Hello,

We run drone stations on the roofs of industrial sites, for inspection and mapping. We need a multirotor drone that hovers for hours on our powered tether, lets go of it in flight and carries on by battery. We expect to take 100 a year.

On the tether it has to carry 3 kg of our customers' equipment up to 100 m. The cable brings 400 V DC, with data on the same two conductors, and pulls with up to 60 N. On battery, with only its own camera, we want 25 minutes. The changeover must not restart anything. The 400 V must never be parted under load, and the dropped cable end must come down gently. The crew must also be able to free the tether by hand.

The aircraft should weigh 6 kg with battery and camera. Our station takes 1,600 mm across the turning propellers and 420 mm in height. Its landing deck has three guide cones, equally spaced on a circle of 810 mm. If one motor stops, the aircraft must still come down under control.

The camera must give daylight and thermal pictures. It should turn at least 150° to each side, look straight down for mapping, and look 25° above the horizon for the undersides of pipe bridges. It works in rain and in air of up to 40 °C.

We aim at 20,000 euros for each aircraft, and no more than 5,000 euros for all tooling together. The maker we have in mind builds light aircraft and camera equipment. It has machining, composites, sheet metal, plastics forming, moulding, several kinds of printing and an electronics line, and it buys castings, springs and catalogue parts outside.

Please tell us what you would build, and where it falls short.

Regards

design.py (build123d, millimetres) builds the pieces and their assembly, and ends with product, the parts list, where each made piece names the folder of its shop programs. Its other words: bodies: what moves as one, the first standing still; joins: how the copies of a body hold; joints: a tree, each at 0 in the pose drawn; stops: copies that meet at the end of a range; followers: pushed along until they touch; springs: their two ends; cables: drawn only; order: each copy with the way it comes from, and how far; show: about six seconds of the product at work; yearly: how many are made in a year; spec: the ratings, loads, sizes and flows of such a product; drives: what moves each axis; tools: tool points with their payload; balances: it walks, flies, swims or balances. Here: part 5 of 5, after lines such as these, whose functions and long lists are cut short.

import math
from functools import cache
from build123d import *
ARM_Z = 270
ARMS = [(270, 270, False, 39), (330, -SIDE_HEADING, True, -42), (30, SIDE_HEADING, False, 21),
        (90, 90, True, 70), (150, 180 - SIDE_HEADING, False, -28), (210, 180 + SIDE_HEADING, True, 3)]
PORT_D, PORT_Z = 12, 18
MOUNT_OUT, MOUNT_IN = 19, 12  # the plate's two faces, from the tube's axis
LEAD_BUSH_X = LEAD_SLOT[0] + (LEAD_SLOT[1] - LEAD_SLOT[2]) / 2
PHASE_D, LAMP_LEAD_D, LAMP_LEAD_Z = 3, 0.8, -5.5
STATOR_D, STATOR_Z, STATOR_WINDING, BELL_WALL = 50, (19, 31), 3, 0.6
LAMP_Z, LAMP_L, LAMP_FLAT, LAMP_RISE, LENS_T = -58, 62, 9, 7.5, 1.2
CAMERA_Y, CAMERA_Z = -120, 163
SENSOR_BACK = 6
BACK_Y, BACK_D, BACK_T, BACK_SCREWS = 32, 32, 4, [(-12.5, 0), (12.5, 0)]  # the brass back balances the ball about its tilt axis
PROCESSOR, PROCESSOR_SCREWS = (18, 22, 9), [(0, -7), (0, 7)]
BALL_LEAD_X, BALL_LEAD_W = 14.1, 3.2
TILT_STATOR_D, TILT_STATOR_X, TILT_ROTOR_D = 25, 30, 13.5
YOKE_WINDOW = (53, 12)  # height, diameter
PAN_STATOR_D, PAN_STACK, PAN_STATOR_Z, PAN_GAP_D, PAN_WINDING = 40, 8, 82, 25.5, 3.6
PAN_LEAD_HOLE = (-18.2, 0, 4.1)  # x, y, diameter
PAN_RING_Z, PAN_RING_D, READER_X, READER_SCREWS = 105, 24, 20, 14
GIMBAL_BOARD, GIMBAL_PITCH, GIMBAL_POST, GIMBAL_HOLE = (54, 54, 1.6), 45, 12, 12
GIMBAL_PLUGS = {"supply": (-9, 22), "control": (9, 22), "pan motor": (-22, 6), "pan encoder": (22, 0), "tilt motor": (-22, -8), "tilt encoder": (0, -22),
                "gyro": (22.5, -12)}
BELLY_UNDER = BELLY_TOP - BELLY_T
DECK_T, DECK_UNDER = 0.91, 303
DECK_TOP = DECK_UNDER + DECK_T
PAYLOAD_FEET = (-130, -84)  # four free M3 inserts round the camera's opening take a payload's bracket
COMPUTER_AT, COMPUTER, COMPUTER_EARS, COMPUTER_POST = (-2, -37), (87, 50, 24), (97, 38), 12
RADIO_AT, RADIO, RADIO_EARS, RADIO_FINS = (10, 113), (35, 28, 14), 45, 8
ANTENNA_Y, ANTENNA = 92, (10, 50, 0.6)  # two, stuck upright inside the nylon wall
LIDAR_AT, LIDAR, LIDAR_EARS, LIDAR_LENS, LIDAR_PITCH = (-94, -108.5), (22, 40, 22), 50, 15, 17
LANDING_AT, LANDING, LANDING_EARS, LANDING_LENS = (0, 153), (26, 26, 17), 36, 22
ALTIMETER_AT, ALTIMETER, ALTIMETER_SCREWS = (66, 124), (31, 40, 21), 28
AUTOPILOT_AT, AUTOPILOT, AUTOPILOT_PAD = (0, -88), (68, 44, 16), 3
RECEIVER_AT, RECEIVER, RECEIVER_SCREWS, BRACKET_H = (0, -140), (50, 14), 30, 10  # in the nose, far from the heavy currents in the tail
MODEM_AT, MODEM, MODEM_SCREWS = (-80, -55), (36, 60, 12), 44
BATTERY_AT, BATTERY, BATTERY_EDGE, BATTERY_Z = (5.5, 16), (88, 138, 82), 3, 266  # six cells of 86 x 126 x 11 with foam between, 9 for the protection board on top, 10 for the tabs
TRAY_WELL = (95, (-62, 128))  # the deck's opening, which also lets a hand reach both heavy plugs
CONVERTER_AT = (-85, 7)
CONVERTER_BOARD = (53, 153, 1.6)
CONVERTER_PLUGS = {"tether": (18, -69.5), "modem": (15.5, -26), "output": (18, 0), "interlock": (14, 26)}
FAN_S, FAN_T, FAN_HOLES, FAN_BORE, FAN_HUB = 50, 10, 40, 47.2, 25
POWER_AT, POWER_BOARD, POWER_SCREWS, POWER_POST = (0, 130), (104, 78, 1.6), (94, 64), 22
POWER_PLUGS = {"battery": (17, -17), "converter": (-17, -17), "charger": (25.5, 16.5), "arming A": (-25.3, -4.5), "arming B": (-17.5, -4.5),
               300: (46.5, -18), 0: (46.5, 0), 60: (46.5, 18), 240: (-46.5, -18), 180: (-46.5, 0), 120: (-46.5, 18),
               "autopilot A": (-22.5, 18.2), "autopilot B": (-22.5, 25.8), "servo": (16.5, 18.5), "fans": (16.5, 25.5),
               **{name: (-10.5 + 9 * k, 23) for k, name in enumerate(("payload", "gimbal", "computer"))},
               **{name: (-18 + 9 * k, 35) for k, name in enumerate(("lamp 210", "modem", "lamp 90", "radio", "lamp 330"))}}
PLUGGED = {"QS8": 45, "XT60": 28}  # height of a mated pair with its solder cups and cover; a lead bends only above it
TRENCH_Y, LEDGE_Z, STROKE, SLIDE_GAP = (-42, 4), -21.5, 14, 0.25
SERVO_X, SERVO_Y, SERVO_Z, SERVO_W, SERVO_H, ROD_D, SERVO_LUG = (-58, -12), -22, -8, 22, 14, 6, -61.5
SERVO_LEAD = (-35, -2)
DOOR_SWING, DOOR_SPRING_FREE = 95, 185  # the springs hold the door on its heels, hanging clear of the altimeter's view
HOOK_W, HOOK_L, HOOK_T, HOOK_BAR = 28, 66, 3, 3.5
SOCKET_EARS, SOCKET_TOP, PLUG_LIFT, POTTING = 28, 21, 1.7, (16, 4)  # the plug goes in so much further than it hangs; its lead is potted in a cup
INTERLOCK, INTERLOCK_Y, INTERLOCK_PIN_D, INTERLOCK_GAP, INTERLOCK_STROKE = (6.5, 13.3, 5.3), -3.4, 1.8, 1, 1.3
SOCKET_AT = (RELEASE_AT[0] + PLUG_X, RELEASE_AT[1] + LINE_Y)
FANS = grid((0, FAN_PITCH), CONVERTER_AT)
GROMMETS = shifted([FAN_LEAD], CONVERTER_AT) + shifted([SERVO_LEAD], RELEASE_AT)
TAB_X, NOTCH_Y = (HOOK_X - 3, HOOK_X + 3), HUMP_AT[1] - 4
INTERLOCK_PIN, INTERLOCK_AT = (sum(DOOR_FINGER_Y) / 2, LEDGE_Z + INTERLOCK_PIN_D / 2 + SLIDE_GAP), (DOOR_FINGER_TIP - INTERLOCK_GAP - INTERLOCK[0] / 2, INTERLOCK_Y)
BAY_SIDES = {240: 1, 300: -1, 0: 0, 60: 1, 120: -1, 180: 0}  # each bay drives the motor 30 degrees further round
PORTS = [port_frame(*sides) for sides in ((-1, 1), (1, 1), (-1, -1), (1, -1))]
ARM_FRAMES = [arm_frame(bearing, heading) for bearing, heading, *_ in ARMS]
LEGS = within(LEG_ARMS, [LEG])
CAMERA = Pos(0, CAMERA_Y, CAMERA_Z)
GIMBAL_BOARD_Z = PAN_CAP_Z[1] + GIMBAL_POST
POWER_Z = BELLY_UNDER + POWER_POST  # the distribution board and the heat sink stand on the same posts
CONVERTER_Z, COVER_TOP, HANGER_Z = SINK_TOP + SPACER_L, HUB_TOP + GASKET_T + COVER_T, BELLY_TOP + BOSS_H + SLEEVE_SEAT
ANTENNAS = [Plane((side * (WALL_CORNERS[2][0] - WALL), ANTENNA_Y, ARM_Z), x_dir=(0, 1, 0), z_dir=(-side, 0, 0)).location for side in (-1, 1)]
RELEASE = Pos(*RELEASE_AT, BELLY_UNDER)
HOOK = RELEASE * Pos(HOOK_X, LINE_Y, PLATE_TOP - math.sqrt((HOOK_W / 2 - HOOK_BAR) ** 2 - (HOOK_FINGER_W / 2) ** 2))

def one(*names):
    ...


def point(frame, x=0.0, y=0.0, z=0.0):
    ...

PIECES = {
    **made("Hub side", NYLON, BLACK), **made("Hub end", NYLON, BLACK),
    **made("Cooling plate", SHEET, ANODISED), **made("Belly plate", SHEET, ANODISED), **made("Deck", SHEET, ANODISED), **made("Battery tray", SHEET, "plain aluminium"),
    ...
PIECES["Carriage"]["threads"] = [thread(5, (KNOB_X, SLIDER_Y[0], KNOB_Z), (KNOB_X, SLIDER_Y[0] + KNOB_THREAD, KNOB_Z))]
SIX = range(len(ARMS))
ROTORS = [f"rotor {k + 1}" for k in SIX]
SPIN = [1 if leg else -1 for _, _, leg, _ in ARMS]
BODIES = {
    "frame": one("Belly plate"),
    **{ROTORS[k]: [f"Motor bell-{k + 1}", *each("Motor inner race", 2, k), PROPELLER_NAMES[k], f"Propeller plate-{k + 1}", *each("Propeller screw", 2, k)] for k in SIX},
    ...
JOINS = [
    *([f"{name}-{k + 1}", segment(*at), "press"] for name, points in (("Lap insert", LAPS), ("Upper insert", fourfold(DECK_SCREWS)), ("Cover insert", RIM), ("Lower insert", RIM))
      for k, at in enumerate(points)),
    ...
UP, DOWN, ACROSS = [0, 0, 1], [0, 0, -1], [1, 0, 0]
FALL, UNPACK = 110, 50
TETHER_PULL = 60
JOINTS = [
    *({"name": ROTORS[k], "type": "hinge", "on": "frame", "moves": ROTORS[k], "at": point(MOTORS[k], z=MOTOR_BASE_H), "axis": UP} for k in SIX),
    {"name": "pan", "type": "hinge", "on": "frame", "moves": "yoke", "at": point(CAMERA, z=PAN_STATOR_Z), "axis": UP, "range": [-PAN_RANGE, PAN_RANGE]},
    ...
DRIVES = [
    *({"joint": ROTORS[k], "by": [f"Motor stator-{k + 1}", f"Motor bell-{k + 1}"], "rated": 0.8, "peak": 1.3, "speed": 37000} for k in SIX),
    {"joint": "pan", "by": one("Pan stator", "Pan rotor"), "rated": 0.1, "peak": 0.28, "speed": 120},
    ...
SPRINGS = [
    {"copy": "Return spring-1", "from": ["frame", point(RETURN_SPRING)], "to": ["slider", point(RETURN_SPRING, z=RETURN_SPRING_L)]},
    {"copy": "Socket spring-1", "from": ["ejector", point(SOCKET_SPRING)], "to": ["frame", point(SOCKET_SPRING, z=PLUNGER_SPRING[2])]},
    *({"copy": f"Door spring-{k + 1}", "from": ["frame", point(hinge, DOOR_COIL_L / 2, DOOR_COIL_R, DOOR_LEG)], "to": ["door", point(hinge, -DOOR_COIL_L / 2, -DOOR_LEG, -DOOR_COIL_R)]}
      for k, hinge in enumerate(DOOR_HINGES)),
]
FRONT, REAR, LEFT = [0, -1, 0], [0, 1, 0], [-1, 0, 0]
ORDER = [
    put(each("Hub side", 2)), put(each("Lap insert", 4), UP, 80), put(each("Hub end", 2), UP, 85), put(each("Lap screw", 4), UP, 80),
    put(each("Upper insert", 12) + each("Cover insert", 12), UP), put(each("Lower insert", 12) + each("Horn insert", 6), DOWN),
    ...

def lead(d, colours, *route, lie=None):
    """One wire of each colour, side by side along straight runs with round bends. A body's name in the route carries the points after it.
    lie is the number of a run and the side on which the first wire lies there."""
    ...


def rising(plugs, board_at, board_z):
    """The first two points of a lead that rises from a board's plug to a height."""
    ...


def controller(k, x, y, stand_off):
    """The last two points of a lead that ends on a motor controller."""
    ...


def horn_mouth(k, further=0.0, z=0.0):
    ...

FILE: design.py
def phase_lead(k):
    """Nose and tail leads swing round the gimbal and the plugs. In the tube one wire lies on top, as the seal has it."""
    arm = ARM_FRAMES[k]
    inside = {0: [(-42, -152, 273), horn_mouth(k, 12)], 3: [(52, 165, 283), horn_mouth(k, -2)]}.get(k, [horn_mouth(k)])
    motor = [(LEAD_BUSH_X, 0, 0), (LEAD_BUSH_X, 0, MOUNT_OUT + WINDING_Z)] if ARMS[k][2] else [(-80, 0, 0), (-50, 0, -4.2), (-22.5, 0, -4.2), (-14.3, 0, WINDING_Z - MOUNT_IN)]
    return lead(PHASE_D, PHASES, *controller(k, -8, -5, 20)[::-1], *inside, *(point(arm, *p) for p in motor), lie=(len(inside) + 1, UP))


def controller_lead(k, *route):
    """From the XT60 plug that bears the bay's bearing. It stands straight for the plug's height and a bend."""
    return lead(3.5, PAIR, *from_power(list(BAY_SIDES)[k], OVER_XT60), *route, lie=(0, REAR))


def lamp_lead(k, *inside):
    arm, leg = ARM_FRAMES[k], LEGS[k // 2]
    return lead(LAMP_LEAD_D, PAIR, *inside, point(arm, -2.5, 0, LAMP_LEAD_Z), point(leg, z=-34), point(leg, LAMP_FLAT, 0, -34))


def autopilot(side, y, x, z):
    """A lead that leaves the flight controller's side and drops through a window of the deck."""
    return [(side * AUTOPILOT[0] / 2, y, AUTOPILOT_Z), (side * x, y, AUTOPILOT_Z), (side * x, y, z)]


def autopilot_rear(x, z):
    """A lead that leaves the flight controller's rear face and drops through the well, ahead of the battery."""
    return [(x, AUTOPILOT_AT[1] + AUTOPILOT[1] / 2, AUTOPILOT_Z), (x, WELL_Y, AUTOPILOT_Z), (x, WELL_Y, z)]


def forward(plug, x, z, *then):
    """From the distribution board, between its heavy plugs, into the lane between the left beam and the tray."""
    return [*from_power(plug, z), (x + 12, 136, z), (x + 12, 103, z), (x, 88, z), *then]


def port(k, stand_off=12, z=0.0):
    """The first two points of a lead from the back of a button or socket."""
    return [point(PORTS[k], z=-14 - depth)[:2] + [ARM_Z + PORT_Z + z] for depth in (0, stand_off)]


def into_release(beside, z, depth=SERVO_Z, end=None):
    """From a height down through the grommet, to the servo's side or to another end."""
    x, y = SERVO_LEAD[0] + beside, SERVO_LEAD[1]
    return [point(RELEASE, *at) for at in ((x, y, z - BELLY_UNDER), (x, y, depth), (*(end or (x, SERVO_Y + SERVO_W / 2)), depth))]


def out_of_ball(side, y):
    """From the camera's processor through a hollow trunnion and up inside the cheek."""
    x, front = side * PROCESSOR[0] / 3, BACK_Y - PROCESSOR[2]
    return ["camera", *in_camera((x, front, 0), (x, front - 6, 0), (side * BALL_LEAD_X, front - 6, 0), (side * BALL_LEAD_X, 0, 0)),
            "yoke", *in_camera((side * 37.3, 0, 0), (side * 37.3, 0, 25), (side * 33, y, 40))]


def in_camera(*points):
    return [point(CAMERA, *p) for p in points]


def up_the_yoke(side, x, y, z, *then):
    """From inside a cheek through the yoke's head and the hollow pan shaft to a height over the gimbal board."""
    return [*in_camera((side * 33, y, YOKE_WINDOW[0]), (x, y, YOKE_WINDOW[0])), "frame", *in_camera((x, y, z), *then)]


BEND_RADII, WINDING_Z = 3.6, STATOR_Z[0] - STATOR_WINDING
PAIR, PHASES, QUAD = "red black", "red yellow black", "red black blue white"
HIGH, LOW_LANE, UNDER_TRAY = DECK_UNDER - 3, 249, BATTERY_Z - 7  # heights at which the looms run
AUTOPILOT_Z, WELL_Y = DECK_TOP + AUTOPILOT_PAD + AUTOPILOT[2] / 2, TRAY_WELL[1][0] + 3
BATTERY_FRONT, BATTERY_REAR = BATTERY_AT[1] - BATTERY[1] / 2, BATTERY_AT[1] + BATTERY[1] / 2
COMPUTER_FRONT, COMPUTER_REAR = COMPUTER_AT[1] - COMPUTER[1] / 2, COMPUTER_AT[1] + COMPUTER[1] / 2
MODEM_FRONT, MODEM_REAR, MODEM_Z = MODEM_AT[1] - MODEM[1] / 2, MODEM_AT[1] + MODEM[1] / 2, DECK_TOP + MODEM[2] / 2
RADIO_FRONT, RADIO_LEFT, RADIO_RIGHT = RADIO_AT[1] - RADIO[1] / 2, RADIO_AT[0] - RADIO[0] / 2, RADIO_AT[0] + RADIO[0] / 2
FAN_HOLE, FAN_Z = GROMMETS[0], BELLY_UNDER - 6
from_power = rising(POWER_PLUGS, POWER_AT, POWER_Z + POWER_BOARD[2])
from_converter = rising(CONVERTER_PLUGS, CONVERTER_AT, CONVERTER_Z + CONVERTER_BOARD[2])
from_gimbal = rising(GIMBAL_PLUGS, (0, CAMERA_Y), CAMERA_Z + GIMBAL_BOARD_Z + GIMBAL_BOARD[2])
OVER_GIMBAL = CAMERA_Z + GIMBAL_BOARD_Z + 14
OVER_XT60, OVER_QS8 = POWER_Z + POWER_BOARD[2] + PLUGGED["XT60"] + 15, POWER_Z + POWER_BOARD[2] + PLUGGED["QS8"] + 27
OVER_DECK = OVER_QS8 + CONVERTER_Z - POWER_Z

# Supply rails. A tethered hover with the full payload and the tether's pull lifts 157 N and takes 2.3 kW, 15 A for each rotor.
#   400 V DC, 7.7 A   tether, 10 A plug and socket; two chokes, and a fuse, a varistor and a bleed resistor for each of two converter modules.
#                     Data rides on it, and two Y1 capacitors ahead of the chokes pass that to the modem.
#                     The tether belongs to the ground box, whose supply floats and is watched for leaks.
#   25 V, 120 A       converter board to the distribution board, by 8 AWG and QS8 plugs, through an ideal diode and a shunt
#   21.6 V, 120 A     battery (180 A for 10 s), with its own fuse, protection and main switch, likewise through an ideal diode and a shunt.
#                     Only the ground box charges it, through the panel socket and two diodes; in the air it stands by
#   bus, 18 to 25 V   six motor controllers (28 A each, 45 A for 10 s), by 14 AWG and XT60 plugs, each behind a transistor switch;
#                     a fuse each for computer, radio, modem, each lamp, gimbal board, payload socket and the four step-downs below
#   12 V, 2 A, twice  one step-down for the release servo alone, one for the two fans
#   5 V, 2 A, twice   one step-down for each arming channel and input of the flight controller, and through it receiver, rangefinder and altimeter
# Drives and sensors
#   rotors 1 to 6     the controller in the next bay, by three 16 AWG wires through horn and tube; commands on two CAN chains from the flight controller
#   pan and tilt      a three-phase driver each on the gimbal board; both encoders and the ball's gyro go to its processor; the leads twist in the hollow pan shaft
#   release servo     12 V from the distribution board, pulse from the flight controller
#   interlock switch  closed while the slider is home; the converter modules run only then
#   supply monitor    volts and amperes of battery and converter, and the state of each arming channel, go with the 5 V to the flight controller,
#                     which lands or releases when the converter's voltage falls; the battery's gauge and thermistor report to it by SMBus
#   cameras, pointer  the camera's processor, which feeds and switches them; its own supply and the video go by four wires to the computer,
#                     which also feeds the landing camera
#   arming button     two poles on two leads. The six switches are on only while a pole is closed: a broken lead can't arm, and one alone can't stop the rotors
#   power button      works the battery's main switch
#   radio             two antennas, by coaxial leads; data to the computer, and commands straight to the flight controller
#   payload socket    the fused bus, and data to the computer
# The leads' own plugs, and the ties that hold the looms to posts and beams, are not drawn
LEADS = [
    lead(2, "orange black", (*SOCKET_AT, BELLY_UNDER + SOCKET_TOP), (*SOCKET_AT, UNDER_TRAY), (40, SOCKET_AT[1], UNDER_TRAY), (-38, -28, UNDER_TRAY), (-62, -34, 272), (-78, -40, 291),
         *from_converter("tether", 291)[::-1], lie=(2, UP)),
    lead(1.2, "orange black", *from_converter("modem", 276), (-79, -10, 280), (-79, -10, MODEM_Z), (-79, MODEM_REAR, MODEM_Z)),
    lead(0.8, "yellow black", *from_converter("interlock", 276), (-58, 24, 270), (-44, 24, UNDER_TRAY + 1),
         *into_release(0, UNDER_TRAY + 1, INTERLOCK_PIN[1] + 1, (INTERLOCK_AT[0] - INTERLOCK[0] / 2, SERVO_LEAD[1])), lie=(4, REAR)),
    lead(6.4, PAIR, *from_converter("output", OVER_DECK), (-67, 102, OVER_DECK), *from_power("converter", OVER_DECK)[::-1], lie=(0, REAR)),
    lead(6.4, PAIR, *from_power("battery", OVER_QS8), (BATTERY_AT[0] + 5, BATTERY_REAR, OVER_QS8), lie=(0, ACROSS)),
    lead(1.8, PAIR, *port(1), (70, 96, 287), (36, 97, 285), (36, 131, 283), *from_power("charger", 283)[::-1]),
    controller_lead(0, (-87, 112, OVER_XT60), (-87, -100, OVER_XT60 - 3), *controller(0, 8, -5, 22)),
    controller_lead(1, (76, 112, OVER_XT60), (76, -105, OVER_XT60 - 3), *controller(1, 8, -5, 22)),
    controller_lead(2, (86, 130, OVER_XT60), (86, 50, OVER_XT60), *controller(2, 8, -5, 32)),
    controller_lead(3, *controller(3, 8, -11, 22)),
    controller_lead(4, *controller(4, -8, -12, 22)),
    controller_lead(5, (-96, 130, OVER_XT60), (-97, 50, OVER_XT60), *controller(5, 8, -5, 22)),
    *(phase_lead(k) for k in SIX),
    lamp_lead(1, *from_power("lamp 330", 265), (60, 161, 265), (68, 120, 275), (68, -60, 275), horn_mouth(1, 21, LAMP_LEAD_Z)),
    lamp_lead(3, *from_power("lamp 90", ARM_Z + LAMP_LEAD_Z), horn_mouth(3, -8, LAMP_LEAD_Z)),
    lamp_lead(5, *from_power("lamp 210", HIGH), (-93, 124, HIGH), (-93, -87, HIGH), horn_mouth(5, 12, LAMP_LEAD_Z)),
    lead(0.8, PAIR, *from_power("modem", HIGH), (-84, 120, HIGH), (-84, 0, HIGH), (-84, -12, MODEM_Z), (-84, MODEM_REAR, MODEM_Z)),
    lead(0.8, PAIR, *from_power("radio", 265), (9, 172, 265), (9, 172, 247), (38, 158, 246), (38, 106, 246), (34, 106, 241), (RADIO_RIGHT, 106, 241)),
    lead(0.8, PAIR, *forward("fans", -52, 287, (-52, 72, 283), (-52, -88, 283), (-52, -88, 260), (-68, -84, 256), (*FAN_HOLE, 240), (*FAN_HOLE, FAN_Z), (FANS[0][0], FANS[0][1] - FAN_S / 2, FAN_Z))),
    lead(0.8, PAIR, (FANS[0][0], FANS[0][1] + FAN_S / 2, FAN_Z), (FANS[1][0], FANS[1][1] - FAN_S / 2, FAN_Z)),
    lead(1.8, "grey", *forward("autopilot A", -44, 276.5, (-44, WELL_Y, 276.5), *autopilot_rear(-22, 276.5)[::-1])),
    lead(1.8, "grey", *forward("autopilot B", -44, 284.5, (-44, WELL_Y, 284.5), *autopilot_rear(-28, 284.5)[::-1])),
    lead(1.2, PAIR, *forward("computer", -52, 274, (-52, COMPUTER_AT[1] - 6, 274), (-52, COMPUTER_AT[1] - 6, LOW_LANE), (COMPUTER_AT[0] - COMPUTER[0] / 2, COMPUTER_AT[1] - 6, LOW_LANE))),
    lead(1.2, PAIR, *forward("gimbal", -48, 282, (-48, -66, 282), (-36, -72, 296), *from_gimbal("supply", 296)[::-1])),
    lead(1.2, PAIR, *forward("payload", -48, 279, (-48, -78, 279), (-80, -82, 282), *port(2)[::-1])),
    *(lead(0.8, PAIR, *port(0, z=z), (-70, 96, 291 + z), (-33, 99, 291 + z), (-33, 122, 291 + z), *from_power(f"arming {channel}", 291 + z)[::-1]) for channel, z in (("A", -1.2), ("B", 1.2))),
    lead(0.8, PAIR, *port(3, 14), (88, -44, 316), (BATTERY_AT[0] + BATTERY[0] / 2, -44, 316)),

    lead(1.4, "grey", *autopilot(-1, -106, 76, 283), *controller(0, -14, -13, 12)),
    lead(1.4, "grey", *controller(0, 15, -13, 14)[::-1], (-103, -70, 280), *controller(5, -14, -13, 15)),
    lead(1.4, "grey", *controller(5, 15, -13, 15)[::-1], (-103, 70, 280), *controller(4, -14, -13, 14)),
    lead(1.4, "grey", *autopilot(1, -106, 66, 283), *controller(1, 15, -13, 12)),
    lead(1.4, "grey", *controller(1, -14, -13, 14)[::-1], (103, -70, 280), *controller(2, 15, -13, 15)),
    lead(1.4, "grey", *controller(2, -14, -13, 15)[::-1], (103, 70, 280), *controller(3, 15, -13, 14)),
    lead(1.6, "grey", *autopilot(-1, -98, 94, BELLY_UNDER + LIDAR[2])),
    lead(1.6, "grey", *autopilot(1, -95, 82, 262), (82, 110, 262), (*ALTIMETER_AT, 250), (*ALTIMETER_AT, BELLY_UNDER)),
    lead(1.6, "grey", (28, AUTOPILOT_AT[1] - AUTOPILOT[1] / 2, AUTOPILOT_Z), (28, -118, AUTOPILOT_Z), (40, RECEIVER_AT[1], 319), (RECEIVER[0] / 2, RECEIVER_AT[1], 319)),
    lead(1.6, "grey", (14, BATTERY_FRONT, AUTOPILOT_Z), autopilot_rear(14, 0)[0]),
    lead(1.2, "grey", *autopilot_rear(-6.5, UNDER_TRAY - 4), (-6.5, 88.5, UNDER_TRAY - 4), (-4, 88.5, 241), (-4, RADIO_FRONT, 241)),
    lead(0.8, "white brown", *autopilot_rear(-3, UNDER_TRAY - 4), *into_release(-1, UNDER_TRAY - 4), lie=(3, REAR)),
    lead(0.8, PAIR, *from_power("servo", 275), (1, 128, 275), (1, 89, 275), (1, 89, UNDER_TRAY - 2), *into_release(1, UNDER_TRAY - 2), lie=(5, REAR)),
    lead(1.6, "grey", *autopilot_rear(9, 292), *from_gimbal("control", 292)[::-1]),
    lead(1.6, "grey", *autopilot_rear(20, 275), (20, -72, 265), (20, -72, LOW_LANE), (20, COMPUTER_FRONT, LOW_LANE)),
    lead(1.6, "blue", (-41, COMPUTER_REAR, LOW_LANE), (-41, 60, LOW_LANE), (-41, 90, 236), (-40, 146, 236), (LANDING_AT[0] - LANDING[0] / 2, 144, 243)),
    lead(1.6, "blue", (-37, COMPUTER_REAR, LOW_LANE), (-37, 60, LOW_LANE), (-37, 104, 240), (RADIO_LEFT, 104, 240)),
    lead(1.6, "blue", (-72, MODEM_FRONT, MODEM_Z), (-72, -93, MODEM_Z), (-72, -93, 268), (-38, -70, 268), (-38, -70, LOW_LANE), (-38, COMPUTER_FRONT, LOW_LANE)),
    lead(1.6, "blue", *port(2, z=-3), (-80, -86, 274), (-56, -78, 273), (-32, -69, 272), (-32, -69, LOW_LANE), (-32, COMPUTER_FRONT, LOW_LANE)),
    *(lead(1.2, "black", (end, 122, 241), (side * 41, 122, 241), (side * 42, 152, 246), (side * 66, 153, 248), (side * 112, ANTENNA_Y - 6, 252),
           point(spot, 0, 0, ANTENNA[2])[:2] + [252]) for side, end, spot in zip((-1, 1), (RADIO_LEFT, RADIO_RIGHT), ANTENNAS)),

    lead(0.7, PHASES, *in_camera((*PAN_LEAD_HOLE[:2], PAN_STATOR_Z + PAN_STACK + PAN_WINDING), (*PAN_LEAD_HOLE[:2], 105), (-34, 0, 105), (-34, 6, OVER_GIMBAL - CAMERA_Z)),
         *from_gimbal("pan motor", OVER_GIMBAL)[::-1]),
    lead(1.4, "grey", *in_camera((READER_X + 3, 0, PAN_RING_Z), (34, 0, PAN_RING_Z), (34, 0, OVER_GIMBAL - CAMERA_Z)), *from_gimbal("pan encoder", OVER_GIMBAL)[::-1]),
    lead(0.7, PHASES, "yoke", *in_camera((33, -1.5, TILT_STATOR_D / 2)), *up_the_yoke(1, 1.5, -1.5, 128), *from_gimbal("tilt motor", CAMERA_Z + 128)[::-1]),
    lead(1.4, "grey", "yoke", *in_camera((-33, -1.5, TILT_STATOR_D / 2)), *up_the_yoke(-1, -1.5, -1.5, 124), *from_gimbal("tilt encoder", CAMERA_Z + 124)[::-1]),
    lead(0.6, QUAD, *out_of_ball(1, 1.5), *up_the_yoke(1, 1.5, 1.5, 122), *from_gimbal("gyro", CAMERA_Z + 122)[::-1]),
    lead(0.6, QUAD, *out_of_ball(-1, 1.5), *up_the_yoke(-1, -1.5, 1.5, 124), (2, -100, CAMERA_Z + 124), (-20, -72, CAMERA_Z + 124), (-20, -72, LOW_LANE), (-20, COMPUTER_FRONT, LOW_LANE)),
    lead(0.6, QUAD, "camera", *in_camera((7, SENSOR_BACK, 8), (7, BACK_Y - PROCESSOR[2], 8))),
    *(lead(0.6, wires, "camera", *in_camera((x, SENSOR_BACK, -19), (x, 11, -19), (x, 18, -8), (x, BACK_Y - PROCESSOR[2], -8))) for x, wires in ((-7, QUAD), (7, PAIR))),

    # the parachute's line, from the pack through the notch to the hook; the rest of its length is folded into the pack
    lead(1, "black", "parachute", *(point(RELEASE, x, NOTCH_Y, z) for x, z in ((-62, LEDGE_Z), (-74, LEDGE_Z), (-74, -32))), "hook", point(HOOK, 0, 0, (HOOK_W - HOOK_L) / 2)),
]


def flying(turns, seconds, **moves):
    spinning = {name: 360 * turns * spin for name, spin in (*zip(ROTORS, SPIN), ("fan 1", -1), ("fan 2", -1))}
    return {"move": {**spinning, **moves}, "seconds": seconds, "steady": True}


product = {
    "name": "Hybrid tethered hexacopter for inspection and mapping",
    "yearly": 100,
    "pieces": PIECES,
    "bodies": BODIES,
    "joins": JOINS,
    "joints": JOINTS,
    "stops": [{"joint": "slider", "at": 0, "between": one("Knob sleeve", "Release housing")},
              {"joint": "slider", "at": STROKE, "between": one("Knob sleeve", "Release housing")},
              {"joint": "door", "at": DOOR_SWING, "between": one("Door", "Release housing")}],
    "followers": [{"joint": "slider", "between": one("Carriage", "Servo rod"), "toward": -1},
                  {"joint": "interlock", "between": one("Interlock pin", "Slider plate"), "toward": 1},
                  {"joint": "ejector", "between": one("Socket plunger", "Plug contact"), "toward": 1}],
    "springs": SPRINGS,
    "drives": DRIVES,
    "tools": [{"on": "Belly plate-1", "at": [0, sum(PAYLOAD_FEET) / 2, BELLY_UNDER], "payload_kg": 3}],  # on the beams' four free inserts
    "balances": True,
    "cables": [wire for wires in LEADS for wire in wires],
    "order": ORDER,
    "show": [{"light": True, "seconds": 0.3}, flying(2, 1.2, pan=-100, tilt=35), flying(5, 1.7, pan=100, tilt=70), flying(8, 1.8, pan=0, tilt=90, release=STROKE),
             flying(9, 0.4, door=DOOR_SWING), flying(10, 0.6, hook=FALL, plug=FALL, parachute=UNPACK), flying(12, 1, tilt=-20)],
    "spec": {"grams": 6000,
             "loads": [{"on": "Hook-1", "newtons": TETHER_PULL, "way": DOWN}]},
}
